Owners of private in-ground pools want the floor cleaned while they are away. Many have only the ordinary filter pump, and will not pay for a second pump or have mains equipment in the water. They need a four-wheeled pressure-side pool cleaner: a machine that runs on the water the filter pump returns to the pool, drives itself about the floor, picks up leaves, grit and small stones, and keeps them until the owner empties it.

It lives outdoors in chlorinated or salted water up to 35 °C, in full sun and with sand about. The hose must not wind up as the machine turns. Owners empty it by hand, and dealers replace worn parts with ordinary hand tools.

The maker is a pool-equipment firm with its own assembly hall. Its suppliers cast, machine, press and weld metal, mould and print plastics, make rubber goods, sew, and sell standard hardware.

| Need | Target or limit |
|---|---|
| Volume | 20,000 a year |
| Works cost | €45 at most |
| Supply | 0.83 to 1.03 bar, about 52 l/min |
| Hose to fit | 1½ inch corrugated, 38 mm outside, 1.5 mm wall |
| Electrics, extra pump | none |
| Travel speed | at least 8 m/min |
| New heading | at least every 7 m, by unequal angles |
| Stones to pass without jamming | 15 mm thick, 20 mm long |
| Debris held | 0.5 kg wet |
| Size without hose | 380 long, 300 wide, 700 mm high |
| Dry mass | 3 kg at most |
| Emptying | no tools, 40 N at most |
| Lifted out by its hose | 100 N |
| Sideways push on a rear wheel | 100 N |

The designer's answer:

**What the water can do**

1. **One jet does the work.** At 0.9 bar water leaves a nozzle at √(2 × 90,000 / 1,000) = 13.4 m/s. A 9 mm bore (64 mm²) then passes about 50 l/min, nearly the whole supply. Aimed up through the machine, the jet can turn a rotor and carry debris along. Stalled at 1.03 bar it pushes with 2 × 0.103 × 64 = 13 N. At 37 mm from the rotor's axis that is 0.49 N m.

2. **Grip is the limit, not torque.** Flooded, the machine weighs about 4 N. With a friction of 0.6 the tyres hold 2.4 N, or 0.23 N m at a 97.5 mm radius. I estimate 0.1 N m at 660 rpm in running; geared 41.8 to 1 that is 4.2 N m before losses. The ratio can therefore be chosen for speed.

**Letting stones through**

3. **The rotor's vanes fold.** The tips run at radius 45.3. From the inlet's front lip to an open tip is 15.5 mm, so a 20 mm stone can jam a rigid rotor. A smaller rigid rotor would shorten the jet's lever. Eight curved vanes instead hinge in sockets of the hub and fold by 46°, which opens that gap to 26 mm. The inlet is 28 × 55 mm, and the keels stand 97.5 − 81 = 16.5 mm above the floor.

**Four driven wheels in 380 mm**

4. **The last reduction is inside the wheel.** A 12-tooth pinion in an internal ring of 152 teeth gives 12.7 to 1 in one mesh and needs no gearbox at the wheel. At module 1 it leads to a tyre of 195 mm.

5. **The rear wheels stand inboard.** Two such wheels in line need at least 390 mm. With the rear pair between the front pair, the wheelbase is 140 and the length 341 mm. The gear sides face each other, so a shaft with two pinions, 70 mm from both axles, links the wheels of each side. One wheel moulding serves all four corners, which the cost limit favours.

6. **The train.** 12 to 36, then 20 to 24 to 22, then 12 to 152. Stalled, a drive shaft can see 0.49 × 3 × 1.1 = 1.6 N m, or 270 N at its pinion's 6 mm radius. The right pinion fills 17.4 mm of the ring: 270 / (17.4 × 0.35) = 44 MPa on one acetal tooth. The turbine's pinion meets only 5 mm of its gear: 82 / (5 × 0.35) = 47 MPa. Acetal yields near 65 MPa at 23 °C, but lower when warm and loaded for hours. There is no slip clutch; whether the right side's teeth bear a long stall at 35 °C is to be tested, and if not, they need a wider gear or a clutch.

**Turning without a valve or a motor**

7. **The left wheels reverse.** A side jet that overcomes 2.4 N of grip at 0.83 bar needs 14.5 mm², almost a quarter of the main jet's area. Instead each wheel has a second, external ring of 118 teeth inside the first. The left shaft swings on a ball joint. Its slide moves 4.1 mm, the pinion 4.7 mm, and it leaves one ring for the other. The space between the rings is 1 mm wider than the pinion, so it never meets both.

8. **A slow cam decides when.** Six stages of 12 to 40 give 1,372 to 1, so one cam turn is 33 wheel turns, or 20 m. Three notches of unlike length give straight runs of about 5.5 m and unequal pivots. The cam pushes a sprung follower 1.2 mm further than the slide travels. The fixed stop, not cam wear, then sets the forward mesh, and gravel only squeezes a spring. The cam needs about 0.4 N m, under 1 mN m at the turbine before friction.

**Hose, seals and bag**

9. **A swivel that turns easily.** Twenty-four glass balls carry the water's 40 N of lift. The seal is a split PTFE ring that only water presses on; I expect 0.02 N m of drag, a tenth of what the tyres hold, to be measured with sand about. The hose cuff seals on a nose in a socket of 15.1 mm radius, so its latches bear 74 N. Sealed at the 22.6 mm skirt they would bear 165 N.

10. **A mesh bag on the outlet.** It drains as it is lifted. A cloth sock inside falls shut when the pump stops. Two spring tongues hold its collar.

11. **A small rear nozzle** of 2 mm adds 0.65 N at 1.03 bar. Its ball is aimed by hand.

**Materials and processes at 20,000 a year**

12. **ASA mouldings** for body, shroud, wheels and most of the water way: ASA bears sun and joins by solvent cement. Basic walls are 2.4 mm with 0.6° of draft. Sheet metal would need many joints to form the same chambers.

13. **Acetal mouldings** for gears, vanes, cam, drive shafts and transfer shafts, which run wet without grease. Machined gears would work against the cost limit. Bores that must stay true over a length are drilled or have a short plain land.

14. **TPU tyres**, stretched over 40 ribs on each rim. Three raised fins on each front tyre lift the nose once a turn. The rear tyres have none, since the body stands only 3.5 mm from them.

15. **Stainless where metal is needed.** The turbine shaft is cut from ground ¼ inch bar; the three gear pins are cold headed, which wastes less metal than turning.

16. **Bought parts:** shoulder bolts, threaded inserts, plastic flanged bushes, tapping screws, O-rings, a PTFE ring, glass balls, hose, seam tape and zipper. Plain bushes cost less than stainless ball bearings and tolerate sand better. There are no cables.

**Assembly**

- Fit front inserts and drive bushes; cement in jet nozzle and partition.
- Lay in the loaded turbine shaft, then the gears on their pins.
- Lay the coupling gear in its cradle and push in both drive shafts, then slide, springs and follower as one unit, with a cam notch turned to the roller.
- Cement on each rear support with its wheel; push in the transfer shaft.
- Screw on the feed cover with swivel and nozzle, then the shroud.
- Bolt on the front wheels; snap on hose and bag.

**Service**

- Bag, hose, front wheels and shroud come off separately. A 5/32 inch hex key and a cross-head screwdriver undo all bolts and screws; the cemented jet nozzle and rear supports come only with a new lower body.
- The feed cover comes off with its swivel as one spare part and opens the way to the jet.
- A rear wheel needs the front wheel and transfer shaft of its side off first. I accept that for the short wheelbase.

**Check against the brief**

| Target | Verdict |
|---|---|
| 20,000 a year | moulding, heading and die cutting suit it; mould cycles and assembly hours are to be worked out |
| €45 | not costed, so quotes are needed before release; common wheel, moulded gears and plain bushes serve it |
| Supply | to be tested: without losses the two nozzles pass 52 l/min at 0.83 bar but 57 at 1.03 bar, so the pressure may settle lower there |
| Hose | 33 mm cuff spigot for a 32.4 mm bore, if the corrugations are 1.3 mm deep; to be measured on the bought hose |
| No electrics or extra pump | met |
| 8 m/min | 9.7 m/min at 660 rpm; turbine speed to be tested |
| Heading every 7 m | about 5.5 m by the gearing; pivot angles depend on tyre slip, to be tested |
| Stones 15 × 20 mm | met on clearances up to the outlet: 16.5 mm under the keels, 26 mm past a folded vane; missed behind it, where the chamber leaves 46.5 − 34.4 = 12 mm: it needs a deflector or a wider chamber; then to be tested: lift, and stones that miss the outlet |
| 0.5 kg debris | to be tested; the bag is about 370 mm tall |
| Size | met: 341 × 264 × 593 mm |
| 3 kg | to be tested by weighing; estimated at 2.4 kg |
| 40 N emptying | estimated 25 N on, 30 N off; to be tested |
| 100 N on hose | to be tested at the hose's weld, the latches, the cemented swivel and the feed cover's screws |
| 100 N on rear wheel | to be tested: the cemented support sees 100 × 92 mm = 9.2 N m from a push at the hub, and about twice that at the tyre's rear edge |

Weak spots that stay open: a jammed right wheel stalls the whole machine (see 6); a jammed left one forces its pinion out of mesh, at an estimated 41 N, and the wear on its teeth is to be tested; and acetal and the 304 springs need a long soak in chlorinated and salted water at 35 °C before release, with 316 springs if these pit. Tyres, cuff and bag need a sun test.

design.py (build123d, millimetres) builds the pieces and their assembly, and ends with product, the parts list, where each made piece names the folder of its shop programs. Its other words: bodies: what moves as one, the first standing still; joins: how the copies of a body hold; joints: a tree, each at 0 in the pose drawn; after: joints that move first; holds_by: the pair that keeps a setting, or hand, or load; stops: copies that meet at the end of a range; loops: pins that close a linkage; couples: gears, screws, belts and cables; followers: pushed along until they touch; rolls: how it runs on the floor; springs: their two ends; order: each copy with the way it comes from, and how far; show: about six seconds of the product at work; along: threaded on before the wire is fixed; wobbles: wheels off centre; bends: pressed aside as the other moves; yearly: how many are made in a year; spec: the ratings, loads, sizes and flows of such a product; turn: leaves its place by turning; drives: what moves each axis; tools: tool points with their payload. Part 1 of 3:

FILE: design.py
"""Four-wheel pressure-side pool cleaner: a water jet turns a vane turbine, which drives the wheels and a steering cam."""
import functools
import math

from build123d import *


# Layout: x runs rearward from the front axle, -y is the steering side; heights of body pieces count from the axle
AXLE_Z = 97.5
WHEELBASE = 140
FRONT_FACE = 132  # smooth face of a front wheel, from the middle
REAR_FACE = 51  # smooth face of a rear wheel, which looks inward
WALL = 2.4
DRAFT_ANGLE = 0.6
DRAFT = math.tan(math.radians(DRAFT_ANGLE))
FAR = 130  # reach of through cuts

# Gearing, 20 degree involute
PRESSURE_ANGLE = 20
FINE, COARSE = 1, 1.25  # modules
PINION, SHIFT, THIN = 12, 0.3, 0.07  # teeth, profile shift, backlash a flank
DEDENDUM, ROOT_ROUND = 1.33, 0.6  # in modules: depth of a spur gear's roots, and height of their full radius
FORWARD_RING, REVERSE_RING = 152, 118
LARGE_GEAR, LARGE_PINION, IDLER, COUPLING = 36, 20, 24, 22  # 41.8 to 1 from turbine to wheel
REDUCTION, STAGES = 40, 6
TOOTH_W = 8
DRIVE_X = -FINE * (FORWARD_RING - PINION) / 2
STEER_TRAVEL = 4.1  # of the slide, from stop to stop; it swings the left pinion from ring to ring
OVERTRAVEL = 1.2  # the cam drives its follower so much further, into a spring
FOLLOWER_TRAVEL = STEER_TRAVEL + OVERTRAVEL
SMALL_X = DRIVE_X + COARSE * (IDLER + COUPLING) / 2
LARGE_X = SMALL_X + COARSE * (IDLER + LARGE_PINION) / 2
TURBINE_X = LARGE_X + FINE * (LARGE_GEAR + PINION) / 2
COUNTER_X = TURBINE_X - FINE * (REDUCTION + PINION) / 2
TRANSFER_X = WHEELBASE / 2
SHAFT_D, GEAR_BORE, HUB_D = 6.35, 6.55, 11  # 1/4 inch bar
SHAFT_HALF, SPIGOT_D, CHAMFER = 101.2, 4.8, 0.3  # half the turbine shaft; ends of the gear pins
STACK_Y = 31  # where the gears begin beside the chamber
PAD_Y = STACK_Y - 0.45  # thrust pads on the chamber's walls
REDUCTION_W, REDUCTION_L, REDUCTION_RIM, STAGE_STEP = 4, 11, 16, 5.6
LARGE_W, MESH_Y = 5, 36.9
RIB_Y, RIB_T = 64.8, 2  # the rib that carries the pins
HUB_END = RIB_Y - 0.4
GEAR_PINS = [(SMALL_X, 1), (LARGE_X, 1), (COUNTER_X, -1)]  # x and side

# Wheel and tyre; depths count from the smooth face
TYRE_R, TYRE_ROOT, TYRE_W, LIP = AXLE_Z, 86, 25, 1.6
FINS, FIN_ROOT, FIN_TIP, FIN_SLOPE = 80, 3.2, 2.3, 1
HUMP = (3, 6, 3)  # how far the fins of the climbing hump stand out
HUMP_ANGLE = 198
DISC_R, DISH_R, DISH = 77, 57, 7
BOSS_R, BOSS_FOOT = 16.8, 19
RIM_R, RIM_END, WEB = 80.3, 22.8, 3.6
RIM_RIBS, RIM_RIB_W, RIM_RIB_H = 40, 2, 3
RING_THIN, RING_INNER = 0.13, 55.3
TYRE_STRETCH = 0.5  # on the radius
PINION_DEPTH, PINION_W, PINION_NOSE, PINION_CORE = 4.2, 19.5, 1.2, 5.2  # the pinions fill the rings' depth, and bear the stalled turbine
BOLT_D, BOLT_L, BOLT_HEAD, BOLT_K, BOLT_KEY = 7.94, 15.88, 11.11, 5.56, 3.97  # ASME B18.3 shoulder screw 5/16 x 5/8, 5/32 inch key
THREAD_D, THREAD_PITCH, THREAD_L = 6.35, 1.27, 11.11  # its thread, 1/4-20 UNC
BOLT_SEAT = BOLT_K + BOLT_L
HUB_FOOT = BOLT_SEAT - 0.25
BEARING_R, BEARING_L = 15.2, HUB_FOOT - WALL
INSERT_D, INSERT_L, AXLE_BOSS = 8, 12.7, 15.2  # heat-set insert 1/4-20 x 1/2, at the size of its hole

# Turbine
VANES, ROOT_CIRCLE, ROOT_D, TIP_D = 8, 18.5, 5.4, 4.2
BLADE_R, BLADE_SWEEP, BLADE_T, VANE_HALF, FOLD = 18.5, 105, 1.6, 27.1, 46
NEXT_FOLD = 30  # a folded vane lays the next one over so far
ROOT_FLAT = 2.2  # from the root's axis to the flat that keeps the gate's vestige clear of the socket
SOCKET_D, SOCKET_WALL, HUB_HALF = 5.7, 1.8, 27.5
TURBINE_PINION_Y = 28.4
CHAMBER_R, CHAMBER_HALF, CHAMBER_FRONT = 46.5, 28, -53  # 29 clear before a folded vane, which is more than the inlet admits
CHAMBER_REAR = TURBINE_X + CHAMBER_R

# Lower body
BODY_HALF, NOSE, BAY_REAR, SIDE_TOP = 101.5, -91, 39, 14.2
KEEL, TUNNEL, INLET_FRONT, INLET_REAR = -81, -60, -11, 17.2
NOSE_LIP, LIP_H = 1.4, 4
GRILLE_SLOTS, GRILLE_PITCH, GRILLE_W, GRILLE_END = 42, 4.6, 2.4, -72
DECK_HALF, DECK_FLOOR, FEED_FRONT, FEED_REAR, FEED_TOP = 41, -17, 57.6, 94, 27
DUCT_HALF, DUCT_FRONT, DUCT_REAR, DUCT_FLOOR = 14.5, 60.5, 90.5, -76
GROOVE_W, GROOVE_DEPTH, GROOVE_L = 2.8, 1.2, 44  # guides the partition
LUG_Y, LUG_REAR = 83, 57  # the plug that a rear support is cemented over
BRACE_X, BRACE_T, BRACE_TOP = 5.4, 2, 9  # ribs behind a front axle
SCREW_PLACES, SCREW_SEAT = [(-53, 68), (42, 34.2)], 31  # the heads lie so high in their wells
SCREW_D, SCREW_L, SCREW_PILOT, SCREW_CLEAR, WELL_D = 4.2, 45, 3.3, 4.6, 9
POST_DS, POST_DEPTH = (8.4, 10), 16  # front and rear
PILOT_D, PILOT_H = 6, 2
COVER_SCREWS, COVER_SCREW_L, COVER_BOSS, COVER_PILOT, COVER_PILOT_H = [(67.5, 21.5), (84, 21.5)], 32, 10, 6.8, 2.7  # from below
GASKET_T, GASKET_GAP, GASKET_FRONT, GASKET_HALF, GASKET_R = 1.5, 1.2, DUCT_FRONT - 3, 28, 0.5
DRAINS = [(-35, 48, KEEL), (30, 48, KEEL), (-35, 75, KEEL), (30, 75, KEEL), (30, 92, KEEL), (0, 92, TUNNEL), (76, 33, DECK_FLOOR)]
DRAIN_D = 5
VENT_D, KEEL_VENT_X, COVER_VENT_Y = 3, -42, 32  # air leaves the hollow keel and the feed cover

# Jet and thrust nozzle
JET_AT, JET_ANGLE, JET_D, JET_L, JET_NOSE, JET_WEDGE = (21, -53), 35, 9, 16, 6.3, 10
BALL_X, BALL_Z, BALL_R, THRUST_L = 103, 14, 8, 37
THRUST_D = 2  # pushes with 0.65 N; under water the cleaner weighs 4 N
BALL_RING, BALL_CORD, GLAND_HALF = 15, 2, 1.4  # O-ring 15 x 2
NOZZLE_BOSS, RETAINER_T, RETAINER_Y, RETAINER_SCREW_L = 24, 3, 19.5, 16

# Shroud: its radius about the axle every 15 degrees from the rear, at the waist
WAIST = [61, 60, 58.8, 57.4, 56.6, 57.2, 60, 64.5, 71, 78.5, 86, 89.8, -NOSE]
FLANGE_R, FLARE_FROM, FLARE_POWER = 89.5, 60, 2.1
END_Y = BODY_HALF + 0.4  # inner face of the end walls
NECK_X, NECK_D, NECK_TOP, NECK_BLEND = -36, 70, 97.5, 4
FUNNEL_TOP, FUNNEL_FOOT, FUNNEL_R = 46, 26, 12
BARB_Z, BARB_H, BARB_W, BARB_R, BARB_CATCH = 78.2, 2, 13.6, 35.7, 0.6
BARB_HOLD, BARB_LEAD = 40, 32  # its faces, in degrees to the pull: the bag goes on with 25 N and comes off with 30
TONGUE_HALF, TONGUE_ROOT, TONGUE_R, SLIT_W = 7.4, 65, 33.2, 4.5  # a spring tongue 1.7 thick under each barb
CROWN_X, CROWN_GAP, FLARE_VENT_Z, FLARE_VENT_D = -27, 6, 80, 5  # air runs along the crown and leaves behind the tyres
TAIL_GAP, SHAFT_RIB_W = 16, 2.4
HOOK_X, HOOK_Y, HOOK_W, HOOK_L = -45, 96.5, 1.6, 4  # ties the left end wall to the slide's pocket
FEED_X, FEED_D, FEED_BORE, FEED_END, FEED_SEAT, FEED_SEAT_R = 75, 30, 23.5, 40, 30, 18.5  # the swivel's spigot

# Rear support
SUPPORT_Y, COVER_R, COVER_CROWN = 78.5, 75.5, 3.6
ARM_NOSE, ARM_HALF, ARM_TIP, ARM_KNEE, ARM_TAPER = 11.8, 28, 9.5, -55, 2.5
ARM_TOP = BODY_HALF + WALL - SUPPORT_Y

# Shafts and steering
BUSH_L, BUSH_WALL, BUSH_FLANGE = 12, 1, 1
BIG_BUSH, SMALL_BUSH, RUN, GRIP = 15, 12, 0.2, 0.08  # bores of the flanged bushes, running play, interference in a moulded seat
HOUSING_R, HOUSING_Y = 11, 58  # the right shaft has a bush at each end of its housing
COUPLING_HUB, CRADLE_Y, CRADLE_D = 15, 46.6, 20  # the coupling gear lies on its collar in a cradle until its shaft is in
HEX_AF, HEX_L = 9, 11  # a tapered hexagon keys the coupling gear to the right shaft
JOINT_Y, JOINT_D, DOG_D, DOG_SPAN = 38.5, 11, 3.6, 16  # ball joint of the left shaft
POCKET_Y, SLIDE_HALF, SLIDE_REAR, SLIDE_WALL, SLIDE_HOOK = 82, 11.5, -13, 2.2, -16
SLIDE_FACE = BODY_HALF + 0.1
JOURNAL_Y = SLIDE_FACE - BUSH_L / 2
CAM_R, CAM_Y, CAM_W, ROLLER_D, ROLLER_PIN, ROLLER_L = 25, 74.5, 6.5, 10, 5.6, 10
NOTCHES = [(205, 0.5), (320, 2.5), (80, 6.5)]  # place and dwell, degrees: runs of 5.5 m, and turns of up to 350, 410 and 530 degrees
RAMP_DOWN, RAMP_UP = 18, 26
DROP_MIDDLE = 0.55  # share of the lift half way down the drop, which is gentlest at its top, where both springs press
ROLLER_X = TURBINE_X - CAM_R - ROLLER_D / 2
ROLLER_Y = POCKET_Y - ROLLER_L - 0.4
SPRING_D, SPRING_WIRE, SPRING_COILS, SPRING_FREE, SPRING_L = 8, 0.9, 16, 49, 31.6  # 1 N/mm, 17 N as fitted
SPRING_Y, SPRING_Z, FIN_W = 91.1, 5.2, 3.5
FIN_SEAT = -51  # the upper spring returns the follower, from a fin of the lower body
SLIDE_SEAT = FIN_SEAT - STEER_TRAVEL - 0.5  # the lower one holds the slide on its front stop, and yields to a stone
SPRING_SEATS = [(SLIDE_SEAT, -SPRING_Z), (FIN_SEAT, SPRING_Z)]

# Swivel and hose; heights from the floor
RACE_Z, RACE_R, RACE_BALL, RACE_BALLS = 144.5, 20, 5, 24
RACE_FLOOR, RACE_ROOF = RACE_Z - 2.15, RACE_Z + 2.15  # each has a groove 0.4 deep
STEM_FOOT, STEM_TOP, STEM_R, CEMENT_TRAP = AXLE_Z + FEED_SEAT, 149.2, 17.4, 1.6
TAIL_R, TAIL_BORE, SEAL_FOOT, SEAL_R, SEAL_H = 11, 9.2, 137.8, 12.5, 4  # the sleeve's tail in its PTFE ring 22 x 25 x 4
NOSE_FOOT, NOSE_BORE, NOSE_SEAT, SOCKET_R = 151.9, 11, 13.1, 15.1  # the cuff's nose
CUFF_RING, CUFF_CORD = 26, 2.5  # its O-ring 26 x 2.5
RING_FOOT, RING_TOP, RING_R = 139.4, 147.5, 26.5
SLEEVE_R, SLEEVE_BORE, SLEEVE_SHELF, SLEEVE_TOP = 25.5, 22.6, 156, 179
WINDOW_Z, WINDOW_H, WINDOW_W = 170, 4, 16
CUFF_TOP, EAR_Y, EAR_R, LATCH_TOP = 193, 11.5, 6.5, 189
HOSE_D, HOSE_PITCH, HOSE_GROOVE, HOSE_WALL = 38, 6, 1.3, 1.5  # 1 1/2 inch pressure hose
WELD_MELT = 0.3  # the cuff's spigot is so much larger in radius than the hose's bore, for the spin weld
HOSE_FOOT, HOSE_RISE, HOSE_BEND, HOSE_SWEEP = 181, 60, 420, 67  # the first 0.55 m of 10.8 m, without floats and wall valve

# Bag; heights from the floor
COLLAR_FOOT, COLLAR_TOP, COLLAR_R, COLLAR_BORE = 162.5, 225, 37.6, 35.3
GRIP_RIBS, GRIP_PITCH, GRIP_Z, GRIP_H = 8, 4.2, 166, 9.5
SEAM_W, SEAM_DEPTH = 1, 0.4  # the line above the collar's lower band
KEY_HALF, KEY_R = 16, 36.4  # keys on the neck, in the notches under the grips
CLOTH, SOCK_R, SOCK_TOP, BAG_RING_H = 0.4, 35, 430, 14
BAG_TURN, ZIP_W, ZIP_STITCHES = -30, 15, (4, 10)
SEAM_LAP = 10  # of the sock's seam, and of the tape on each panel
# height at the front and rear, front fold, middle of the bulge, its half width, half width of the belly, rear edge
BAG_ROWS = [(224, 224, -35, 0, 35, 0, 178), (248, 248, -39, 0, 37, 0, 178), (272, 272, -41, 0, 39, 14, 178), (305, 305, -41, 0, 40, 22, 178),
            (340, 340, -40, 0, 40, 25, 180), (378, 376, -40, 0, 40, 26, 185), (415, 411, -40, 0, 40, 26, 183), (450, 444, -39, 0, 39, 25, 177),
            (485, 474, -34, 4, 35, 23, 184), (518, 499, -23, 12, 29, 19, 187), (548, 519, -10, 22, 20, 13, 187), (570, 533, -3, 28, 9, 6, 186),
            (587, 543, 0, 31, 0, 0, 185), (604, 560, 3, 34, 0, 0, 185)]
BAG_TOP = [(-5, 592), (10, 593), (38, 585), (77, 581), (127, 562), (174, 545), (190, 535)]
BAG_HEM = [(37, 229), (53, 238), (70, 240), (111, 229), (178, 225.5)]


def polar(r, angle, about=(0, 0)):
    return about[0] + r * math.cos(math.radians(angle)), about[1] + r * math.sin(math.radians(angle))


def outline(points, plane=Plane.XY):
    """A face through points (u, v) or (u, v, corner radius)."""
    with BuildSketch() as sketch:
        with BuildLine():
            Polyline([p[:2] for p in points], close=True)
        make_face()
        for u, v, radius in (p for p in points if len(p) == 3):
            fillet(sketch.vertices().sort_by_distance((u, v, 0))[0], radius)
    return plane * sketch.face()


def section(*points):
    """A face in the XZ plane: a half section to revolve, or a side view to extrude."""
    return outline(points, Plane.XZ)


def across(face, half=FAR):
    """A side view drawn out to both sides."""
    return Solid.extrude(face.moved(Location((0, -half, 0))), (0, 2 * half, 0))


def frustum(first, second):
    """The solid between two polygons with parallel sides."""
    sides = [(first[k - 1], first[k], second[k], second[k - 1]) for k in range(len(first))]
    return Solid(Shell([Face(Wire.make_polygon(corners)) for corners in (first, second, *sides)])).fix()


def block(x0, x1, y0, y1, z0, z1, slope=DRAFT):
    """A box of these sizes at z0, whose sides draw in by slope toward z1."""
    (x0, x1), (y0, y1) = sorted((x0, x1)), sorted((y0, y1))
    rim = lambda d, z: [(x0 + d, y0 + d, z), (x1 - d, y0 + d, z), (x1 - d, y1 - d, z), (x0 + d, y1 - d, z)]
    return frustum(rim(0, z0), rim(slope * abs(z1 - z0), z1))


def strip(y0, y1, slope):
    """All between two upright faces, at y0 and y1 at axle height, that close in by slope on the way up."""
    (y0, y1), d = sorted((y0, y1)), slope * 90
    rim = Wire.make_polygon([(-FAR, y0 - d, -90), (-FAR, y1 + d, -90), (-FAR, y1 - d, 90), (-FAR, y0 + d, 90)])
    return Solid.extrude(Face(rim), (2 * FAR, 0, 0))


def peg(start, end, d, slope=DRAFT):
    """A round pin, d across at its start, that draws in by slope."""
    way = Vector(end) - Vector(start)
    place = Plane(start, z_dir=way)
    return Solid.make_cone(d / 2, d / 2 - slope * way.length, way.length, place) if slope else Solid.make_cylinder(d / 2, way.length, place)


def sunk(face, y0, y1, angle=DRAFT_ANGLE):
    """A side view drawn from y0 to y1 with draft, as a side core forms it."""
    face = face.moved(Location((0, y0, 0)))
    return Solid.extrude_taper(face if face.normal_at().Y * (y1 - y0) > 0 else -face, (0, y1 - y0, 0), angle)


def flank(module, teeth, shift, thin, r):
    """Half the angle that an involute tooth spans at radius r."""
    alpha, pitch = math.radians(PRESSURE_ANGLE), module * teeth / 2
    beta = math.acos(min(pitch * math.cos(alpha) / r, 1))
    return math.degrees((math.pi / 2 + 2 * shift * math.tan(alpha)) / teeth - thin / pitch + math.tan(alpha) - alpha - math.tan(beta) + beta)


def gear(module, teeth, shift=0.0, z=0.0, gap_first=False, lean=0.0):
    """A spur gear's face, with full-radius roots and a tooth or a gap on +x; lean is what draft has taken off all round."""
    pitch, thin = module * teeth / 2, THIN + lean
    root, tip = pitch - (DEDENDUM - shift) * module - lean, pitch + (1 + shift) * module - lean
    foot = max(pitch * math.cos(math.radians(PRESSURE_ANGLE)), root + ROOT_ROUND * module)
    edges, step = [], 360 / teeth
    for k in range(teeth):
        at = lambda r, side, more=0: Vector(*polar(r, (k + more + gap_first / 2) * step + side * flank(module, teeth, shift, thin, r)), z)
        for side in (-1, 1):
            edges.append(Edge.make_three_point_arc(at(foot, side), at((foot + tip) / 2, side), at(tip, side)))
        edges += [Edge.make_line(at(tip, -1), at(tip, 1)), Edge.make_three_point_arc(at(foot, 1), at(root, 0, 0.5), at(foot, -1, 1))]
    face = Face(Wire(edges))
    return face if face.normal_at().Z > 0 else -face


def wheel_pinion(z0, z1):
    """A pinion from z0 to its thrust nose at z1; its draft matches the rings', so that the teeth bear along their whole length."""
    end = z1 - math.copysign(PINION_NOSE, z1 - z0)
    teeth = Solid.make_loft([gear(FINE, PINION, SHIFT, z, lean=DRAFT * abs(z - z0)).outer_wire() for z in (z0, end)], ruled=True)
    return [teeth, peg((0, 0, end), (0, 0, z1), FINE * (PINION - 3), 0.1)]


def ring_teeth(teeth, shift, inward):
    """The room inside a wheel's internal gear ring, or the body of its external one, with a gap on +x and draft toward the web."""
    pitch, way = FINE * teeth / 2, -1 if inward else 1
    radii = (pitch + (shift - 1) * FINE, pitch + (shift + 1.25) * FINE) if inward else (pitch + (shift - 1.25) * FINE, pitch + (shift + 1) * FINE)
    corners = [Vector(*polar(r, (k + (not inward) / 2) * 360 / teeth + side * flank(FINE, teeth, shift, way * RING_THIN, r)), RIM_END)
               for k in range(teeth) for side, r in ((-1, radii[0]), (-1, radii[1]), (1, radii[1]), (1, radii[0]))]
    normals = [(b - a).normalized().cross(Vector(0, 0, 1)) for a, b in zip(corners, corners[1:] + corners[:1])]
    drop = RIM_END - WEB
    leans = [(m + n) * (way * DRAFT * drop / (1 + m.dot(n))) for m, n in zip(normals[-1:] + normals, normals)]
    return frustum(corners, [corner + lean - Vector(0, 0, drop) for corner, lean in zip(corners, leans)])


def recess(r0, r1, z0, z1):
    """The section of a ring groove that opens at z0."""
    lean = abs(z1 - z0) * 0.03
    return section((r0, z0), (r1, z0), (r1 - lean, z1), (r0 + lean, z1))


def bore(d, z0, z1, lead=0.3):
    """The section of a hole with a lead-in at each end."""
    return section((0, z0), (d / 2 + lead, z0), (d / 2, z0 + lead), (d / 2, z1 - lead), (d / 2 + lead, z1), (0, z1))


def long_bore(d, z0, z1, land):
    """The section of a long hole: a plain land between these two heights, and draft beyond it."""
    a, b = land
    return section((0, z0), (d / 2 + DRAFT * (a - z0) + 0.3, z0), (d / 2 + DRAFT * (a - z0 - 0.3), z0 + 0.3), (d / 2, a), (d / 2, b),
                   (d / 2 + DRAFT * (z1 - b - 0.3), z1 - 0.3), (d / 2 + DRAFT * (z1 - b) + 0.3, z1), (0, z1))


def both_sides(places):
    return [(x, side * y, *rest) for x, y, *rest in places for side in (-1, 1)]


def on_jet(back, up):
    """A place in the side view, measured from the jet's mouth along and across its axis."""
    return polar(up, 90 - JET_ANGLE, polar(back, -JET_ANGLE, JET_AT))


def jet_half(back):
    return JET_NOSE + back * math.tan(math.radians(JET_WEDGE))


# ---------------------------------------------------------------- wheels

def rim_r(depth):
    return RIM_R - DRAFT * (depth - LIP)


def make_wheel():
    """One disc for all four corners, with the forward ring in its rim and the reverse ring inside it."""
    hub_r, hole = BEARING_R + WALL - 0.3, BOLT_D / 2 + 0.25
    with BuildPart() as wheel:
        revolve(section((0, WEB - 1), (rim_r(WEB - 1), WEB - 1), (rim_r(RIM_END), RIM_END), (0, RIM_END)), Axis.Z)
        add(ring_teeth(FORWARD_RING, SHIFT, True), mode=Mode.SUBTRACT)
        add(ring_teeth(REVERSE_RING, -SHIFT, False))
        revolve(section((0, 0), (RING_INNER - 0.5, 0), (RING_INNER, RIM_END + 1), (0, RIM_END + 1)), Axis.Z, mode=Mode.SUBTRACT)
        revolve(section((BEARING_R, 0), (BOSS_R, 0, 0.5), (BOSS_FOOT, DISH, 1.5), (DISH_R, 0.3, 40), (DISC_R - 0.1, 0.3), (DISC_R, LIP),
                        (RIM_R, LIP), (rim_r(WEB - 1), WEB - 1), (RING_INNER + 1, WEB - 1), (RING_INNER + 1, WEB), (RING_INNER - 4, WEB),
                        (hub_r + 0.2, DISH + WALL), (hub_r, HUB_FOOT), (hole + 0.05, HUB_FOOT), (hole, BEARING_L),
                        (BEARING_R - DRAFT * BEARING_L, BEARING_L)), Axis.Z)
        with PolarLocations(0, RIM_RIBS):  # ribs that drive the tyre
            add(block(RIM_R - 1.5, RIM_R + RIM_RIB_H, -RIM_RIB_W / 2, RIM_RIB_W / 2, LIP, RIM_END - 1))
    return wheel.part


def make_wheel_bearing():
    """Pressed into the hub, whose floor then lies between it and the axle's boss; runs on the bolt's shoulder and hides its head."""
    r, journal, head = BEARING_R + 0.04, (BOLT_D + RUN) / 2, BOLT_HEAD / 2 + 0.4
    with BuildPart() as bearing:
        revolve(section((head + 0.1, 0), (r, 0), (r - DRAFT * (BEARING_L - 0.6), BEARING_L - 0.6), (r - 0.6, BEARING_L), (r - 2, BEARING_L),
                        (r - 2.3, 2.2), (head + 2.2, 2.2), (head + 2.1, BOLT_K + 2.2), (journal + 2.5, BOLT_K + 2.6), (journal + 2.3, BEARING_L),
                        (journal, BEARING_L), (journal, BOLT_K + 0.4), (journal + 0.3, BOLT_K + 0.1), (head, BOLT_K + 0.1)), Axis.Z)
        with PolarLocations(0, 6):
            add(block(head + 0.3, r - 1.2, -0.8, 0.8, 1.5, BEARING_L - 2))
    return bearing.part


def fin(rise):
    """A tread fin along +x; it thins and narrows toward its round tip."""
    foot, tip = TYRE_ROOT - 1, TYRE_R + rise
    with BuildPart() as one:
        extrude(outline([(foot, -FIN_ROOT / 2), (tip, -FIN_TIP / 2, 1), (tip, FIN_TIP / 2, 1), (foot, FIN_ROOT / 2)]), TYRE_W, dir=(0, 0, 1))
        add(across(section((foot, 0), (TYRE_ROOT, 0), (tip + 0.5, FIN_SLOPE), (tip + 0.5, TYRE_W - FIN_SLOPE), (TYRE_ROOT, TYRE_W), (foot, TYRE_W))),
            mode=Mode.INTERSECT)
    return one.part


def tyre(hump):
    """A channel that is stretched over the rim: a lip on each side, and cross ribs that take the rim's ribs between them."""
    rises, step = dict(enumerate(hump, -1)), 360 / FINS
    fins = {rise: fin(rise) for rise in {0, *hump}}
    with BuildPart() as ring:
        revolve(section((DISC_R + 0.15, 0.3), (DISC_R + 1.5, 0), (TYRE_ROOT, 0), (TYRE_ROOT, TYRE_W), (RIM_R - 0.6, TYRE_W),
                        (RIM_R - 1.4, RIM_END + 0.8), (RIM_R - 1.4, RIM_END), (rim_r(RIM_END) - TYRE_STRETCH, RIM_END),
                        (RIM_R - TYRE_STRETCH, LIP), (DISC_R + 0.15, LIP)), Axis.Z)
        for turn, half in ((0, RIM_RIB_W / 2 + 0.1), (step, 3)):
            with PolarLocations(0, RIM_RIBS, turn):
                add(block(RIM_R - 1, RIM_R + RIM_RIB_H + 0.1, -half, half, LIP, RIM_END), mode=Mode.SUBTRACT)
        add([fins[rises.get(k, 0)].rotate(Axis.Z, k * step) for k in range(-1, FINS - 1)])
        if hump:  # a web ties the raised fins together
            web = ((TYRE_ROOT - 1, -1), (TYRE_R, -1), (TYRE_R + hump[0], 0), (TYRE_R, 1), (TYRE_ROOT - 1, 1))
            extrude(outline([polar(r, a * step) for r, a in web], Plane.XY.offset(TYRE_W / 2)), 2, both=True)
    return ring.part


def make_front_tyre():
    return tyre(HUMP)


def make_rear_tyre():
    return tyre(())


def make_rear_support():
    """Gear cover and hollow arm, about the rear axle, z outward; its cheeks and back wrap the lower body's plug."""
    root, front, shaft = LUG_REAR - WHEELBASE, BAY_REAR - WALL - WHEELBASE, TRANSFER_X - WHEELBASE
    under, seat, half = ARM_TOP - WALL, REAR_FACE + BOLT_SEAT - SUPPORT_Y, lug_half(BODY_HALF)
    with BuildPart() as support:
        revolve(section((0, COVER_CROWN + WALL), (COVER_R - 0.1, WALL, 0.8), (COVER_R, 0), (0, COVER_CROWN)), Axis.Z)
        add(support_arm(0))
        add(support_arm(WALL), mode=Mode.SUBTRACT)
        add(block(root + 0.35, root + WALL + 0.35, -FAR, FAR, under + 1, 0) & support_arm(WALL / 2))
        gussets = Solid.revolve(section((0, seat + 0.6), (AXLE_BOSS / 2, seat + 0.6), (26, COVER_CROWN - 0.6), (26, COVER_CROWN + 0.6),
                                        (0, COVER_CROWN + 0.6)), 360, Axis.Z)
        reach = gussets + (support_arm(WALL / 2) & block(-FAR, FAR, -FAR, FAR, COVER_CROWN, ARM_TOP))
        add([block(shaft, FAR, -1.2, 1.2, ARM_TOP, seat) & reach, block(-1, 1, -FAR, FAR, ARM_TIP, seat) & reach])  # webs that brace the axle
        add(block(front, root, 0.1 - half, half - 0.1, under, ARM_TOP))
        add(block(root - WALL - 1.9, root - WALL - 0.1, -half / 2, half / 2, under, under - 3, 0.03))  # pilot
        add([peg((shaft, 0, under + 1), (shaft, 0, 0), 2 * HOUSING_R + 0.3), peg((0, 0, ARM_TIP - 1), (0, 0, seat), AXLE_BOSS)])
        with Locations((shaft, 0)):
            add(Solid.revolve(bore(BIG_BUSH + 2 * BUSH_WALL, 0, ARM_TOP), 360, Axis.Z), mode=Mode.SUBTRACT)
        add(peg((0, 0, seat), (0, 0, seat + INSERT_L + 0.5), INSERT_D, 0), mode=Mode.SUBTRACT)
    return support.part


@functools.cache
def support_arm(inset):
    """The arm's outside, or the room that lies inset within it and is open to the front."""
    root, knee, half = BAY_REAR + 0.5 - 2 * inset - WHEELBASE, ARM_KNEE - 10, ARM_HALF - inset
    spread = math.degrees(math.atan2(ARM_HALF - ARM_NOSE, -knee))
    with BuildPart() as arm:
        with BuildSketch(Plane.XY.offset(-inset)):
            with BuildLine():
                nose = CenterArc((0, 0), ARM_NOSE - inset, spread - 90, 180 - 2 * spread)
                Polyline(nose @ 1, (knee, half), (root, half), (root, -half), (knee, -half), nose @ 0)
            make_face()
        extrude(amount=ARM_TOP + 1, dir=(0, 0, 1), taper=ARM_TAPER)
        add(across(section((-FAR, -5), (20, -5), (20, ARM_TIP - 1 - inset), (-4, ARM_TIP - inset, 20), (ARM_KNEE, ARM_TOP - inset, 10),
                           (-FAR, ARM_TOP - inset))), mode=Mode.INTERSECT)
        if not inset:
            revolve(section((0, -1), (COVER_R - 1, -1), (COVER_R - 1, 0.5), (0, COVER_CROWN + 0.5)), Axis.Z, mode=Mode.SUBTRACT)
    return arm.part


def lug_half(y):
    """Half the height of the lower body's plug, with 0.05 of room for cement under each cheek."""
    return ARM_HALF - WALL - math.tan(math.radians(ARM_TAPER)) * (y - SUPPORT_Y + WALL) - 0.05


# ---------------------------------------------------------------- lower body

@functools.cache
def tub(inset):
    """The side view of the two keels and the suction tunnel between them, run on above the axle."""
    face = section((NOSE - 0.2, 30), (NOSE, -LIP_H - 2, 18), (-83, -19, 18), (-60, -29, 16), (-50.5, -52, 30), (-47.5, KEEL, 5), (-25, KEEL, 5),
                   (-20.5, TUNNEL, 3), (20.5, TUNNEL, 3), (25, KEEL, 4), (BAY_REAR - 1.2, KEEL, 4), (BAY_REAR + 0.45, 30))
    return Face(face.outer_wire().offset_2d(-inset, kind=Kind.INTERSECTION)) if inset else face


def chamber_floor():
    """The front wall of the turbine chamber down to the inlet, as points of a side view."""
    return [(CHAMBER_FRONT + 0.4, -37, 8), (-48, -47, 8), (INLET_FRONT, -57)]


@functools.cache
def chamber():
    with BuildPart() as room:
        add(across(section((CHAMBER_FRONT, 1), *chamber_floor(), (INLET_FRONT + 0.1, TUNNEL - 2), (INLET_REAR, TUNNEL - 2), (INLET_REAR + 1, -40),
                           (INLET_REAR + 1, 1))))
        add(peg((TURBINE_X, -FAR, 0), (TURBINE_X, FAR, 0), 2 * CHAMBER_R, 0))
        add(strip(-CHAMBER_HALF, CHAMBER_HALF, -DRAFT), mode=Mode.INTERSECT)
    return room.part


@functools.cache
def duct():
    """Runs down behind the turbine and turns forward into the wedge seat of the jet nozzle."""
    step = on_jet(JET_L + 0.1, 1.5 - jet_half(JET_L))
    mouth = on_jet(0, -JET_NOSE)
    with BuildPart() as room:
        add(across(section((DUCT_REAR, 1), (DUCT_REAR - 0.3, DECK_FLOOR, 30), (74, DUCT_FLOOR, 16),
                           (step[0] + step[1] - DUCT_FLOOR, DUCT_FLOOR, 10), step, on_jet(JET_L + 0.1, -jet_half(JET_L + 0.1)), mouth,
                           (mouth[0] - 1, mouth[1]), (mouth[0] - 2, 1))))
        add(strip(-DUCT_HALF, DUCT_HALF, -DRAFT), mode=Mode.INTERSECT)
        add(block(DUCT_FRONT - GROOVE_W, DUCT_FRONT, -DUCT_HALF - GROOVE_DEPTH, DUCT_HALF + GROOVE_DEPTH, 0, -GROOVE_L))
    return room.part


@functools.cache
def bays():
    """The flooded rooms beside and before the chamber, and those beside the duct."""
    with BuildPart() as room:
        add(across(tub(WALL)))
        add(block(-FAR, FAR, -FAR, FAR, 0, 40, 0))
        add(strip(WALL - BODY_HALF, BODY_HALF - WALL, -DRAFT), mode=Mode.INTERSECT)
    with BuildPart() as deck:
        add(block(BAY_REAR, FEED_REAR - WALL, WALL - DECK_HALF, DECK_HALF - WALL, 0, DECK_FLOOR + WALL))
        add([block(0, CHAMBER_REAR + WALL, -CHAMBER_HALF - 2.2, CHAMBER_HALF + 2.2, 0, -20, -DRAFT),
             block(0, FAR, -DUCT_HALF - 2.6, DUCT_HALF + 2.6, 0, -20, -DRAFT)], mode=Mode.SUBTRACT)
    return [room.part, *deck.part.solids()]


@functools.cache
def fixtures():
    """What stands in the bays: the chamber's walls, ribs and pads, the front posts, the slide's pocket and the right bearing housing."""
    x, y = SCREW_PLACES[0]
    roller = ROLLER_X + FOLLOWER_TRAVEL / 2
    wall = lambda x0, x1, y0, y1, top=0: block(x0, x1, y0, y1, top, KEEL, -DRAFT)
    with BuildPart() as stands:
        add(wall(CHAMBER_FRONT - 2.2, BAY_REAR - 1.5, -CHAMBER_HALF - 2, CHAMBER_HALF + 2))
        add([wall(pin - 4, pin + 4, 0, side * PAD_Y) for pin, side in GEAR_PINS])
        add([wall(x, BAY_REAR, side * RIB_Y, side * (RIB_Y + RIB_T)) for side in (-1, 1)])
        add([wall(DRIVE_X, x, RIB_Y, y + 2), wall(DRIVE_X - CRADLE_D / 2 - 2, DRIVE_X + CRADLE_D / 2 + 2, CRADLE_Y - 0.8, CRADLE_Y + 0.8)])
        add(wall(roller - 1, roller + 1, -RIB_Y - 1, 0.5 - ROLLER_Y))  # keeps the roller on its pin
        add([peg((x, side * y, 0), (x, side * y, KEEL), POST_DS[0], -DRAFT) for side in (-1, 1)])
        for side, start, braces in ((-1, SLIDE_REAR + STEER_TRAVEL + 1, [BRACE_X]), (1, -BRACE_X, [-BRACE_X, BRACE_X])):  # a box behind each axle
            rising = section((start, KEEL), (start, 0), (TURBINE_X + SHAFT_D, 0), (BAY_REAR, ARM_HALF - 4), (BAY_REAR, KEEL))
            add(across(rising) & strip(side * (LUG_Y + 0.1), side * (LUG_Y + WALL), DRAFT))
            add([wall(at - BRACE_T / 2, at + BRACE_T / 2, side * (LUG_Y + 0.3), side * (BODY_HALF - 1.5), BRACE_TOP) for at in braces])
        for y0, y1, rear in ((-POCKET_Y, -BODY_HALF + 1, SLIDE_REAR + STEER_TRAVEL + WALL), (HOUSING_Y, BODY_HALF - 1, None)):
            r = SIDE_TOP if rear else HOUSING_R
            back = [(rear, r, 2), (rear + 1, KEEL)] if rear else [(DRIVE_X + r, r, r - 0.5), (DRIVE_X + r + 1, KEEL)]
            add(across(section((DRIVE_X - r - 1, KEEL), (DRIVE_X - r, r, r - 0.5), *back)) & strip(y0, y1, DRAFT))
        add(across(tub(WALL / 2)), mode=Mode.INTERSECT)
    return stands.part


def spring_fin():
    """Stands on the pocket's back wall; as the slide goes in, its ramp lifts the return spring off the slide's seat."""
    edge, front = SPRING_Y + SPRING_D / 2, FIN_SEAT - 3.8
    rows = [(edge + 3.4, front, FIN_SEAT - 2.6), (edge + 0.2, front - 0.04, FIN_SEAT - 0.04), (SPRING_Y - 2, front - 0.1, FIN_SEAT + 0.02),
            (POCKET_Y + WALL - 0.2, front - 2, FIN_SEAT + 0.08)]
    rims = [[(x, -y, SPRING_Z + up * (FIN_W / 2 + DRAFT * (SPRING_Y - y))) for x, up in ((x0, -1), (x1, -1), (x1, 1), (x0, 1))] for y, x0, x1 in rows]
    return [frustum(first, second) for first, second in zip(rims, rims[1:])]


@functools.cache
def side_cores(side):
    """All that one side core forms: holes, the hollow of the rear support's plug, and the slide's pocket or the right bush's seat."""
    y = lambda depth: side * (BODY_HALF - depth)
    half, axle = lug_half(BODY_HALF) - WALL + 0.3, FRONT_FACE - BOLT_SEAT
    cores = [sunk(section((BAY_REAR + 0.3, -half), (LUG_REAR - WALL, -half), (LUG_REAR - WALL, half), (BAY_REAR + 0.3, half)), y(0),
                  side * (LUG_Y + WALL)),
             peg((0, side * axle, 0), (0, y(WALL + 0.1), 0), INSERT_D, 0)]
    if side > 0:
        r = HOUSING_R - 2.2
        below = section((DRIVE_X - r, -6.5), (DRIVE_X - r + 2.4, -6.5), (DRIVE_X, -12.6, 8), (DRIVE_X + r - 2.4, -6.5), (DRIVE_X + r, -6.5),
                        (DRIVE_X + r, KEEL), (DRIVE_X - r, KEEL))
        return cores + [peg((DRIVE_X, y(0), 0), (DRIVE_X, HOUSING_Y - 0.2, 0), SMALL_BUSH + 2 * BUSH_WALL, 0),
                        sunk((below & tub(WALL)).face(), y(0), HOUSING_Y + WALL)]
    back, rear, half = -POCKET_Y - WALL, SLIDE_REAR + STEER_TRAVEL, SLIDE_HALF + 0.35
    below = section((DRIVE_X - half, -9.5), (DRIVE_X - half + 1.8, -9.5), (DRIVE_X - 4, -SIDE_TOP, 12), (rear, -SIDE_TOP), (rear, KEEL),
                    (DRIVE_X - half, KEEL))
    slot = lambda x0, x1, r: section((x0, -r, r - 0.1), (x1, -r, r - 0.1), (x1, r, r - 0.1), (x0, r, r - 0.1))
    stop, reach, room = DRIVE_X - SLIDE_HALF, DOG_SPAN / 2 + 0.6, ROLLER_D / 2 + 0.4
    with BuildPart() as pocket:  # its two ends are the slide's stops
        add(sunk(section((stop, -half, half - 0.5), (rear + 0.15, -half), (rear + 0.15, half), (stop, half, half - 0.5)), y(0), back))
        add(spring_fin(), mode=Mode.SUBTRACT)
        add([sunk(slot(DRIVE_X - reach, DRIVE_X + reach + STEER_TRAVEL, SMALL_BUSH / 2 + 0.8), back, -POCKET_Y + 0.1),
             sunk(slot(ROLLER_X - room, ROLLER_X + room + FOLLOWER_TRAVEL, room), back, -POCKET_Y + 0.1)])
    return cores + [pocket.part, sunk((below & tub(WALL)).face(), y(0), back)]


def grille():
    """Upright slots under the nose; short ones before the pocket, the cradle and the bearing housing."""
    places = [(k - (GRILLE_SLOTS - 1) / 2) * GRILLE_PITCH for k in range(GRILLE_SLOTS)]
    return [block(NOSE - 5, GRILLE_END if -POCKET_Y + 3 < y < CRADLE_Y - 2 else DRIVE_X - SIDE_TOP - 1.5, y - GRILLE_W / 2, y + GRILLE_W / 2,
                  -LIP_H - 0.5, -30, -DRAFT) for y in places]


def drains():
    """Holes formed from above: drains, the keel's vent, the feed cover's screws, and the eye for the shroud's hook."""
    return [*(peg((x, y, z + WALL + 0.5), (x, y, z - 0.5), DRAIN_D, 0.03) for x, y, z in both_sides(DRAINS)),
            peg((KEEL_VENT_X, 0, -46), (KEEL_VENT_X, 0, -53), VENT_D, 0.03),
            *(peg((x, y, DECK_FLOOR), (x, y, COVER_PILOT_H), SCREW_CLEAR, -DRAFT) for x, y in both_sides(COVER_SCREWS)),
            block(HOOK_X - HOOK_W, HOOK_X + HOOK_W, -HOOK_Y - 0.1, 0.6 + HOOK_L - HOOK_Y - 0.1, SLIDE_HALF, SIDE_TOP + 0.1, -0.1)]


def shaft_slots():
    """The turbine shaft, with all that turns on it, drops into these slots of the side walls."""
    r, knee = SHAFT_D / 2, BRACE_TOP + 0.5
    side_view = section((TURBINE_X - r, 0), (TURBINE_X + r, 0), (TURBINE_X + r + 0.1, knee), (TURBINE_X + r + 1.5, SIDE_TOP + 0.1),
                        (TURBINE_X - r - 2.5, SIDE_TOP + 0.1), (TURBINE_X - r - 0.1, knee))
    way = across(side_view) + peg((TURBINE_X, -FAR, 0), (TURBINE_X, FAR, 0), SHAFT_D, 0)
    return [way & block(-FAR, FAR, side * (BODY_HALF - WALL - 0.5), side * BODY_HALF, -SHAFT_D, FAR, 0) for side in (-1, 1)]


def saddles():
    """Seats that lie half in the lower body and half in the shroud."""
    y0, y1 = CHAMBER_HALF - 1, RIB_Y + RIB_T + 1
    pins = [peg((x, side * y0, 0), (x, side * y1, 0), SPIGOT_D + 0.15, 0) for x, side in GEAR_PINS]
    rounds = [(TURBINE_X, -STACK_Y, STACK_Y, FINE * (PINION + 2 + 2 * SHIFT) + 0.8), (TURBINE_X, -y1, 1 - RIB_Y, HUB_D + 0.8),
              (TURBINE_X, RIB_Y - 1, LUG_Y + WALL + 1, SHAFT_D + 0.15), (TURBINE_X, -LUG_Y - WALL - 1, 1 - LUG_Y, SHAFT_D + 0.15),
              (DRIVE_X, CRADLE_Y - 2, CRADLE_Y + 2, CRADLE_D + 0.8)]
    return pins + [peg((x, a, 0), (x, b, 0), d, 0) for x, a, b, d in rounds]


def cover_boss(x, y, z0, z1):
    """A boss for one of the feed cover's screws, tied to the duct's wall."""
    return [peg((x, y, z0), (x, y, z1), COVER_BOSS, -DRAFT), block(x - 3, x + 3, math.copysign(DUCT_HALF + 1.5, y), y, z0, z1, -DRAFT)]


@functools.cache
def make_lower_body():
    """Grille, keels, lower turbine chamber and feed duct."""
    arc = peg((TURBINE_X, -FAR, 0), (TURBINE_X, FAR, 0), 2 * (CHAMBER_R + WALL), 0)
    (front_x, front_y), (rear_x, rear_y) = SCREW_PLACES
    with BuildPart() as body:
        add(across(tub(0), BODY_HALF))
        add(across(section((NOSE - NOSE_LIP, 0), (NOSE - NOSE_LIP + 0.2, -LIP_H, 0.8), (NOSE + 1.5, -LIP_H), (NOSE + 1.5, 0)), BODY_HALF))
        add(across(section((-FAR, 0), (DRIVE_X - SIDE_TOP - 0.6, 0), (DRIVE_X - SIDE_TOP, SIDE_TOP, SIDE_TOP - 1), (FAR, SIDE_TOP), (FAR, 40),
                           (-FAR, 40))), mode=Mode.SUBTRACT)
        add(block(BAY_REAR - 1, FEED_REAR, -DECK_HALF, DECK_HALF, 0, DECK_FLOOR))
        add(arc & strip(-CHAMBER_HALF - 2.2, CHAMBER_HALF + 2.2, -DRAFT) & block(BAY_REAR - 2, FAR, -FAR, FAR, -1, KEEL, 0))
        add(bays(), mode=Mode.SUBTRACT)
        add(fixtures())
        # hollows under the chamber's floor
        under = strip(0.3 - CHAMBER_HALF, CHAMBER_HALF - 0.3, DRAFT)
        front = section((-45.4, KEEL - 1), (-45, -50.3), (INLET_FRONT - WALL - 0.3, -58.8), (INLET_FRONT - WALL, KEEL - 1))
        rear = across(section((INLET_REAR + 2.8, KEEL - 1), (INLET_REAR + 3.4, -20), (BAY_REAR + 5, -20), (BAY_REAR + 5, KEEL - 1))) - arc
        add([across(front) & under, rear & under], mode=Mode.SUBTRACT)
        foot = polar(WALL, 225, on_jet(0, -JET_NOSE))
        add(across(section((FEED_REAR - 1, -1), (FEED_REAR - 1.3, DECK_FLOOR, 30), (76, DUCT_FLOOR - WALL, 18),
                           (foot[0] + foot[1] - DUCT_FLOOR + WALL, DUCT_FLOOR - WALL, 10), foot,
                           (INLET_REAR + 2, -45), (CHAMBER_REAR, -1))) & strip(-DUCT_HALF - 2.6, DUCT_HALF + 2.6, -DRAFT))
        for side in (-1, 1):
            wedge = outline([(side * y, up * lug_half(y)) for y, up in ((LUG_Y - 1, -1), (BODY_HALF, -1), (BODY_HALF, 1), (LUG_Y - 1, 1))], Plane.YZ)
            for top in (-ARM_HALF, ARM_HALF):
                add(block(BAY_REAR - WALL, LUG_REAR, side * LUG_Y, side * FAR, 0, top) & Solid.extrude(wedge, (FAR, 0, 0)))
            add(peg((0, side * (BODY_HALF - 1), 0), (0, side * (FRONT_FACE - BOLT_SEAT), 0), AXLE_BOSS))
            add([peg((rear_x, side * rear_y, 0), (rear_x, side * rear_y, DECK_FLOOR + 1), POST_DS[1], -DRAFT),
                 peg((rear_x, side * rear_y, DECK_FLOOR + 1), (rear_x, side * rear_y, -POST_DEPTH - WALL), POST_DS[1])])
            add(peg((front_x, side * front_y, KEEL), (front_x, side * front_y, -POST_DEPTH - WALL), POST_DS[0] - 2.2, 0.02), mode=Mode.SUBTRACT)
        add([peg((x, y, 0), (x, y, PILOT_H), PILOT_D, 0.08) for x, y in both_sides(SCREW_PLACES)])
        for x, y in both_sides(COVER_SCREWS):  # bosses beside the duct; their pilots locate the feed cover and limit the gasket's squeeze
            add([*cover_boss(x, y, 0, DECK_FLOOR + 1), peg((x, y, 0), (x, y, COVER_PILOT_H), COVER_PILOT + 0.2, 0.05)])
        for cut in (chamber(), duct(), side_cores(-1), side_cores(1), grille(), drains(), saddles(), shaft_slots()):
            add(cut, mode=Mode.SUBTRACT)
        add([peg((x, y, PILOT_H), (x, y, -POST_DEPTH), SCREW_PILOT, 0) for x, y in both_sides(SCREW_PLACES)], mode=Mode.SUBTRACT)
    return body.part


# ---------------------------------------------------------------- shroud

def skin_section(y, inset):
    """The shroud across y: the waist, flaring to a round flange beside the wheel; or what lies inset within it."""
    reach = BODY_HALF + 0.9 - FLARE_FROM
    part = max(abs(y) - FLARE_FROM, 0) / reach
    flare, rate, points = part ** FLARE_POWER, FLARE_POWER * part ** (FLARE_POWER - 1) / reach, []
    for k, waist in enumerate(WAIST):
        rise = FLANGE_R + (-NOSE - FLANGE_R) * (k / 12) ** 3 - waist
        r = waist + rise * flare
        turn = (WAIST[min(k + 1, 12)] - WAIST[max(k - 1, 0)]) * (1 - flare) / math.radians(30) / r
        x, z = polar(r - inset * math.hypot(1, rise * rate, turn), 15 * k)
        points.append(Vector(x, y, z if 0 < k < 12 else -1 - inset))
    top = Edge.make_spline(points, [Vector(-0.05, 0, 1) * (points[1] - points[0]).length, Vector(-0.05, 0, -1) * (points[-1] - points[-2]).length],
                           parameters=list(range(13)), scale=False)
    return Wire([top, Edge.make_line(points[-1], points[0])])


@functools.cache
def skin(inset):
    end = BODY_HALF + 0.9
    sections = [skin_section(end * (k / 15 - 1), inset) for k in range(31)]
    with BuildPart() as barrel:
        add(Solid.make_loft(sections))
        if not inset:
            add([Solid.extrude(Face(sections[k]), (0, way * 4, 0)) for k, way in ((0, -1), (-1, 1))])
        add(strip(inset - END_Y - WALL, END_Y + WALL - inset, DRAFT), mode=Mode.INTERSECT)
        add([block(BAY_REAR - inset, FAR, side * (DECK_HALF - inset), side * (LUG_Y + inset), -5, 100, -DRAFT) for side in (-1, 1)],
            mode=Mode.SUBTRACT)  # room for the rear wheels
        add(block(FEED_FRONT - 0.2 - inset, FAR, -DECK_HALF - 5, DECK_HALF + 5, -5, 100, -DRAFT), mode=Mode.SUBTRACT)  # and for the feed cover
    return barrel.part

def outlet(inset):
    """The neck and the funnel under it, or their inside."""
    r, lower = NECK_D / 2 - inset, 1.3 * (WALL - inset)
    if inset:
        side = [(r - DRAFT * (NECK_TOP - FUNNEL_TOP) - 0.1, FUNNEL_TOP), (r - 0.1, NECK_TOP + 1), (0, NECK_TOP + 1)]
    else:
        side = [(r - 0.7, FUNNEL_TOP - lower), (r - 0.4, BARB_Z - 6), (0, BARB_Z - 6)]
    return Solid.revolve(section((0, FUNNEL_FOOT - lower), (FUNNEL_R, FUNNEL_FOOT - lower), *side), 360, Axis.Z).moved(Location((NECK_X, 0, 0)))


def shroud_openings():
    """What is formed from above: the outlet, the backs of its two tongues, and the screw wells."""
    backs = Solid.revolve(section((0, TONGUE_ROOT - 2), (TONGUE_R - 1.5, TONGUE_ROOT - 2), (TONGUE_R, TONGUE_ROOT),
                                  (TONGUE_R + DRAFT * (NECK_TOP - TONGUE_ROOT), NECK_TOP + 1), (0, NECK_TOP + 1)), 360, Axis.Z)
    backs &= block(-FAR, FAR, -TONGUE_HALF - SLIT_W / 2, TONGUE_HALF + SLIT_W / 2, TONGUE_ROOT - 3, FAR, -DRAFT)
    return [outlet(WALL), backs.moved(Location((NECK_X, 0, 0))),
            *(peg((x, y, SCREW_SEAT), (x, y, 80), WELL_D, -0.02) for x, y in both_sides(SCREW_PLACES))]


def shroud_notches():
    """Room for axles, drive shafts, rear supports and vane tips; what stays of the end walls shuts in slide, bush and turbine shaft."""
    arch = lambda x0, x1, r: across(section((x0 - r - 0.3, -1), (x0 - r, r, r - 0.5), (x1 + r, r, r - 0.5), (x1 + r + 0.3, -1)))
    shafts = {-1: arch(DRIVE_X, DRIVE_X + STEER_TRAVEL, BIG_BUSH / 2 + 0.9), 1: arch(DRIVE_X, DRIVE_X, SMALL_BUSH / 2 + 4.8)}
    return [*(cut & strip(side * (END_Y - 0.3), side * FAR, 0) for side in (-1, 1) for cut in (shafts[side], arch(0, 0, AXLE_BOSS / 2 + 0.7))),
            *(block(BAY_REAR - WALL - 0.8, FAR, side * (LUG_Y - 0.6), side * FAR, -1, ARM_HALF + 1) for side in (-1, 1)),
            block(BAY_REAR, FEED_FRONT + 0.1, -CHAMBER_HALF, CHAMBER_HALF, -1, TAIL_GAP)]


def vents():
    """A hole at the top of each end wall, where the air gathers."""
    return [peg((0, side * (END_Y - 1.1), FLARE_VENT_Z), (0, side * FAR, FLARE_VENT_Z), FLARE_VENT_D, -0.02) for side in (-1, 1)]


def end_wall_ribs():
    """Two ribs hold the turbine shaft down in its slots; a third hooks into the roof of the slide's pocket."""
    rib = lambda x, w, y0, y1, foot: block(x - w / 2, x + w / 2, y0, y1, foot, FLANGE_R, -DRAFT)
    inner = BODY_HALF - WALL + 0.2
    return [*(rib(TURBINE_X, SHAFT_RIB_W, side * inner, side * (END_Y + 0.5), SHAFT_D / 2) for side in (-1, 1)),
            rib(HOOK_X, HOOK_W, HOOK_L - HOOK_Y, -END_Y - 0.5, SIDE_TOP + 0.3),
            block(HOOK_X - HOOK_W / 2, HOOK_X + HOOK_W / 2, HOOK_L - HOOK_Y, -HOOK_Y, SIDE_TOP + 0.3, SLIDE_HALF + 0.6, 0.05)]


@functools.cache
def make_shroud():
    """Closes the turbine chamber and the gear bays."""
    x, y = SCREW_PLACES[0]
    foot, hold, lead = NECK_D / 2 - 0.5, math.tan(math.radians(BARB_HOLD)), math.tan(math.radians(BARB_LEAD))
    crest = BARB_Z + 0.05 + BARB_CATCH / hold
    barb = Solid.revolve(section((foot, crest - (BARB_R - foot) / hold), (BARB_R, crest), (BARB_R, crest + 0.2),
                                 (foot, crest + 0.2 + (BARB_R - foot) / lead)), 360, Axis.Z)
    wall = lambda x0, x1, y0, y1: block(x0, x1, y0, y1, -5, 80, -DRAFT)
    with BuildPart() as room:
        add(skin(WALL))
        add([wall(CHAMBER_FRONT - 2, DUCT_FRONT, -CHAMBER_HALF - 2, CHAMBER_HALF + 2), outlet(0)], mode=Mode.SUBTRACT)
        add([wall(x0, x1, side * RIB_Y, side * (RIB_Y + RIB_T - 0.2)) for side in (-1, 1)
             for x0, x1 in ((x, CROWN_X - CROWN_GAP / 2), (CROWN_X + CROWN_GAP / 2, BAY_REAR))], mode=Mode.SUBTRACT)
        add(end_wall_ribs(), mode=Mode.SUBTRACT)
        for x, y, d in both_sides([(*place, d) for place, d in zip(SCREW_PLACES, POST_DS)]):
            add([peg((x, y, -5), (x, y, SCREW_SEAT), d, -DRAFT), peg((x, y, SCREW_SEAT - WALL), (x, y, 80), WELL_D + 3.4, -0.02)], mode=Mode.SUBTRACT)
    with BuildPart() as shroud:
        add(skin(0))
        add(peg((NECK_X, 0, FUNNEL_TOP - 8), (NECK_X, 0, NECK_TOP), NECK_D + 0.5))
        curves = [e for e in shroud.edges(Select.LAST).filter_by(GeomType.BSPLINE) if e.bounding_box().size.Y < NECK_D + 2]
        fillet([e for e in curves if e.center().Z > FUNNEL_TOP - 8 and abs(e.center().Y) < NECK_D], NECK_BLEND)
        add((barb & block(-FAR, FAR, -BARB_W / 2, BARB_W / 2, 0, FAR, 0)).moved(Location((NECK_X, 0, 0))))
        key_top = GRIP_Z - AXLE_Z - 0.2
        add(peg((NECK_X, 0, key_top), (NECK_X, 0, FUNNEL_TOP), 2 * KEY_R, -DRAFT)
            & block(NECK_X - KEY_HALF, NECK_X + KEY_HALF, -FAR, FAR, key_top, 0, -DRAFT))
        add(room.part, mode=Mode.SUBTRACT)
        add(block(CHAMBER_FRONT, CHAMBER_REAR + 0.2, -CHAMBER_HALF, CHAMBER_HALF, -1, 70) & skin(WALL), mode=Mode.SUBTRACT)
        split(bisect_by=Plane.XY, keep=Keep.TOP)
        for cut in (shroud_openings(), shroud_notches(), vents(), saddles()):
            add(cut, mode=Mode.SUBTRACT)
        add([block(NECK_X - NECK_D, NECK_X + NECK_D, side * TONGUE_HALF, side * (TONGUE_HALF + SLIT_W), TONGUE_ROOT, NECK_TOP + 1, -DRAFT)
             for side in (-1, 1)], mode=Mode.SUBTRACT)
        for x, y in both_sides(SCREW_PLACES):
            add([peg((x, y, 0), (x, y, PILOT_H + 0.3), PILOT_D + 0.2, 0.08), peg((x, y, SCREW_SEAT + 1), (x, y, 0), SCREW_CLEAR, -DRAFT)],
                mode=Mode.SUBTRACT)
    return shroud.part


# ---------------------------------------------------------------- water way

def feed_box(inset):
    with BuildPart() as box:
        add(block(FEED_FRONT + inset, FEED_REAR - inset, inset - DECK_HALF, DECK_HALF - inset, 0, FEED_TOP - inset))
        fillet(box.edges().group_by(Axis.Z)[-1].sort_by(Axis.X)[1:], 4 - inset)
    return box.part


def feed_bore():
    return peg((FEED_X, 0, FEED_END), (FEED_X, 0, FEED_TOP - WALL), FEED_BORE)


def on_ball(face):
    """The solid of a half section about the thrust nozzle's axis; its z runs rearward from the ball's centre."""
    return Solid.revolve(face, 360, Axis.Z).moved(Location((BALL_X, 0, BALL_Z), (0, 90, 0)))


def ball_seat():
    """Socket of the thrust nozzle, with its way from the duct and the gland of its O-ring."""
    gland, duct_wall = BALL_R + 0.8 * BALL_CORD, DUCT_REAR - BALL_X - 0.3
    with BuildSketch(Plane.XZ) as half:
        Circle(BALL_R + 0.1)
        add(outline([(0, duct_wall), (BALL_R - 1.2, duct_wall), (BALL_R - 1, -GLAND_HALF), (gland, -GLAND_HALF), (gland + 0.03, GLAND_HALF - 0.4),
                     (gland + 0.4, GLAND_HALF), (0, GLAND_HALF)]))
        add(outline([(0, -FAR), (FAR, -FAR), (FAR, GLAND_HALF), (0, GLAND_HALF)]), mode=Mode.INTERSECT)
    return on_ball(half.sketch.face())


def retainer_holes():
    return [peg((BALL_X + GLAND_HALF, y, BALL_Z), (FEED_REAR - WALL - 0.5, y, BALL_Z), SCREW_PILOT + 0.2) for y in (-RETAINER_Y, RETAINER_Y)]


def make_feed_cover():
    """Closes the duct, and carries swivel and thrust nozzle; screwed to the deck on a gasket, it comes off with them as one spare part."""
    inner, under, face = DUCT_HALF + WALL, FEED_TOP - WALL, BALL_X + GLAND_HALF
    with BuildPart() as cover:
        add(feed_box(0))
        add(peg((FEED_X, 0, under), (FEED_X, 0, FEED_SEAT), 2 * FEED_SEAT_R) & block(FEED_FRONT + 0.6, FAR, -FAR, FAR, under, FAR))
        add(peg((FEED_X, 0, FEED_SEAT), (FEED_X, 0, FEED_END), FEED_D))
        chamfer(cover.edges().group_by(Axis.Z)[-1], 0.4)
        add([peg((face, y, BALL_Z), (FEED_REAR - WALL, y, BALL_Z), d, -DRAFT)
             for y, d in ((0, NOZZLE_BOSS - 0.3), (-RETAINER_Y, POST_DS[0]), (RETAINER_Y, POST_DS[0]))])
        add(feed_box(WALL) - block(0, FAR, -inner, inner, 0, FEED_TOP, -DRAFT), mode=Mode.SUBTRACT)
        for x, y in both_sides(COVER_SCREWS):
            add(cover_boss(x, y, 0, under + 0.3))
            add([peg((x, y, 0), (x, y, COVER_PILOT_H), COVER_PILOT + 0.4, 0.05), peg((x, y, 0), (x, y, under), SCREW_PILOT + 0.2)], mode=Mode.SUBTRACT)
        add(block(0, FAR, -GASKET_HALF - 0.5, GASKET_HALF + 0.5, 0, GASKET_GAP), mode=Mode.SUBTRACT)
        add([block(DUCT_FRONT, DUCT_REAR, -DUCT_HALF, DUCT_HALF, 0, under), feed_bore(), ball_seat(), *retainer_holes()], mode=Mode.SUBTRACT)
        add([peg((FEED_X, y, under - 1), (FEED_X, y, FEED_TOP), VENT_D, 0.03) for y in (-COVER_VENT_Y, COVER_VENT_Y)], mode=Mode.SUBTRACT)
    return cover.part


def make_feed_gasket():
    with BuildPart() as gasket:
        with BuildSketch():
            for x0, x1, half, mode in ((GASKET_FRONT, FEED_REAR, GASKET_HALF, Mode.ADD), (DUCT_FRONT, DUCT_REAR, DUCT_HALF, Mode.SUBTRACT)):
                with Locations(((x0 + x1) / 2, 0)):
                    RectangleRounded(x1 - x0, 2 * half, GASKET_R, mode=mode)
            with Locations(both_sides(COVER_SCREWS)):
                Circle(COVER_PILOT / 2 + 0.1, mode=Mode.SUBTRACT)
        extrude(amount=GASKET_T)
    return gasket.part
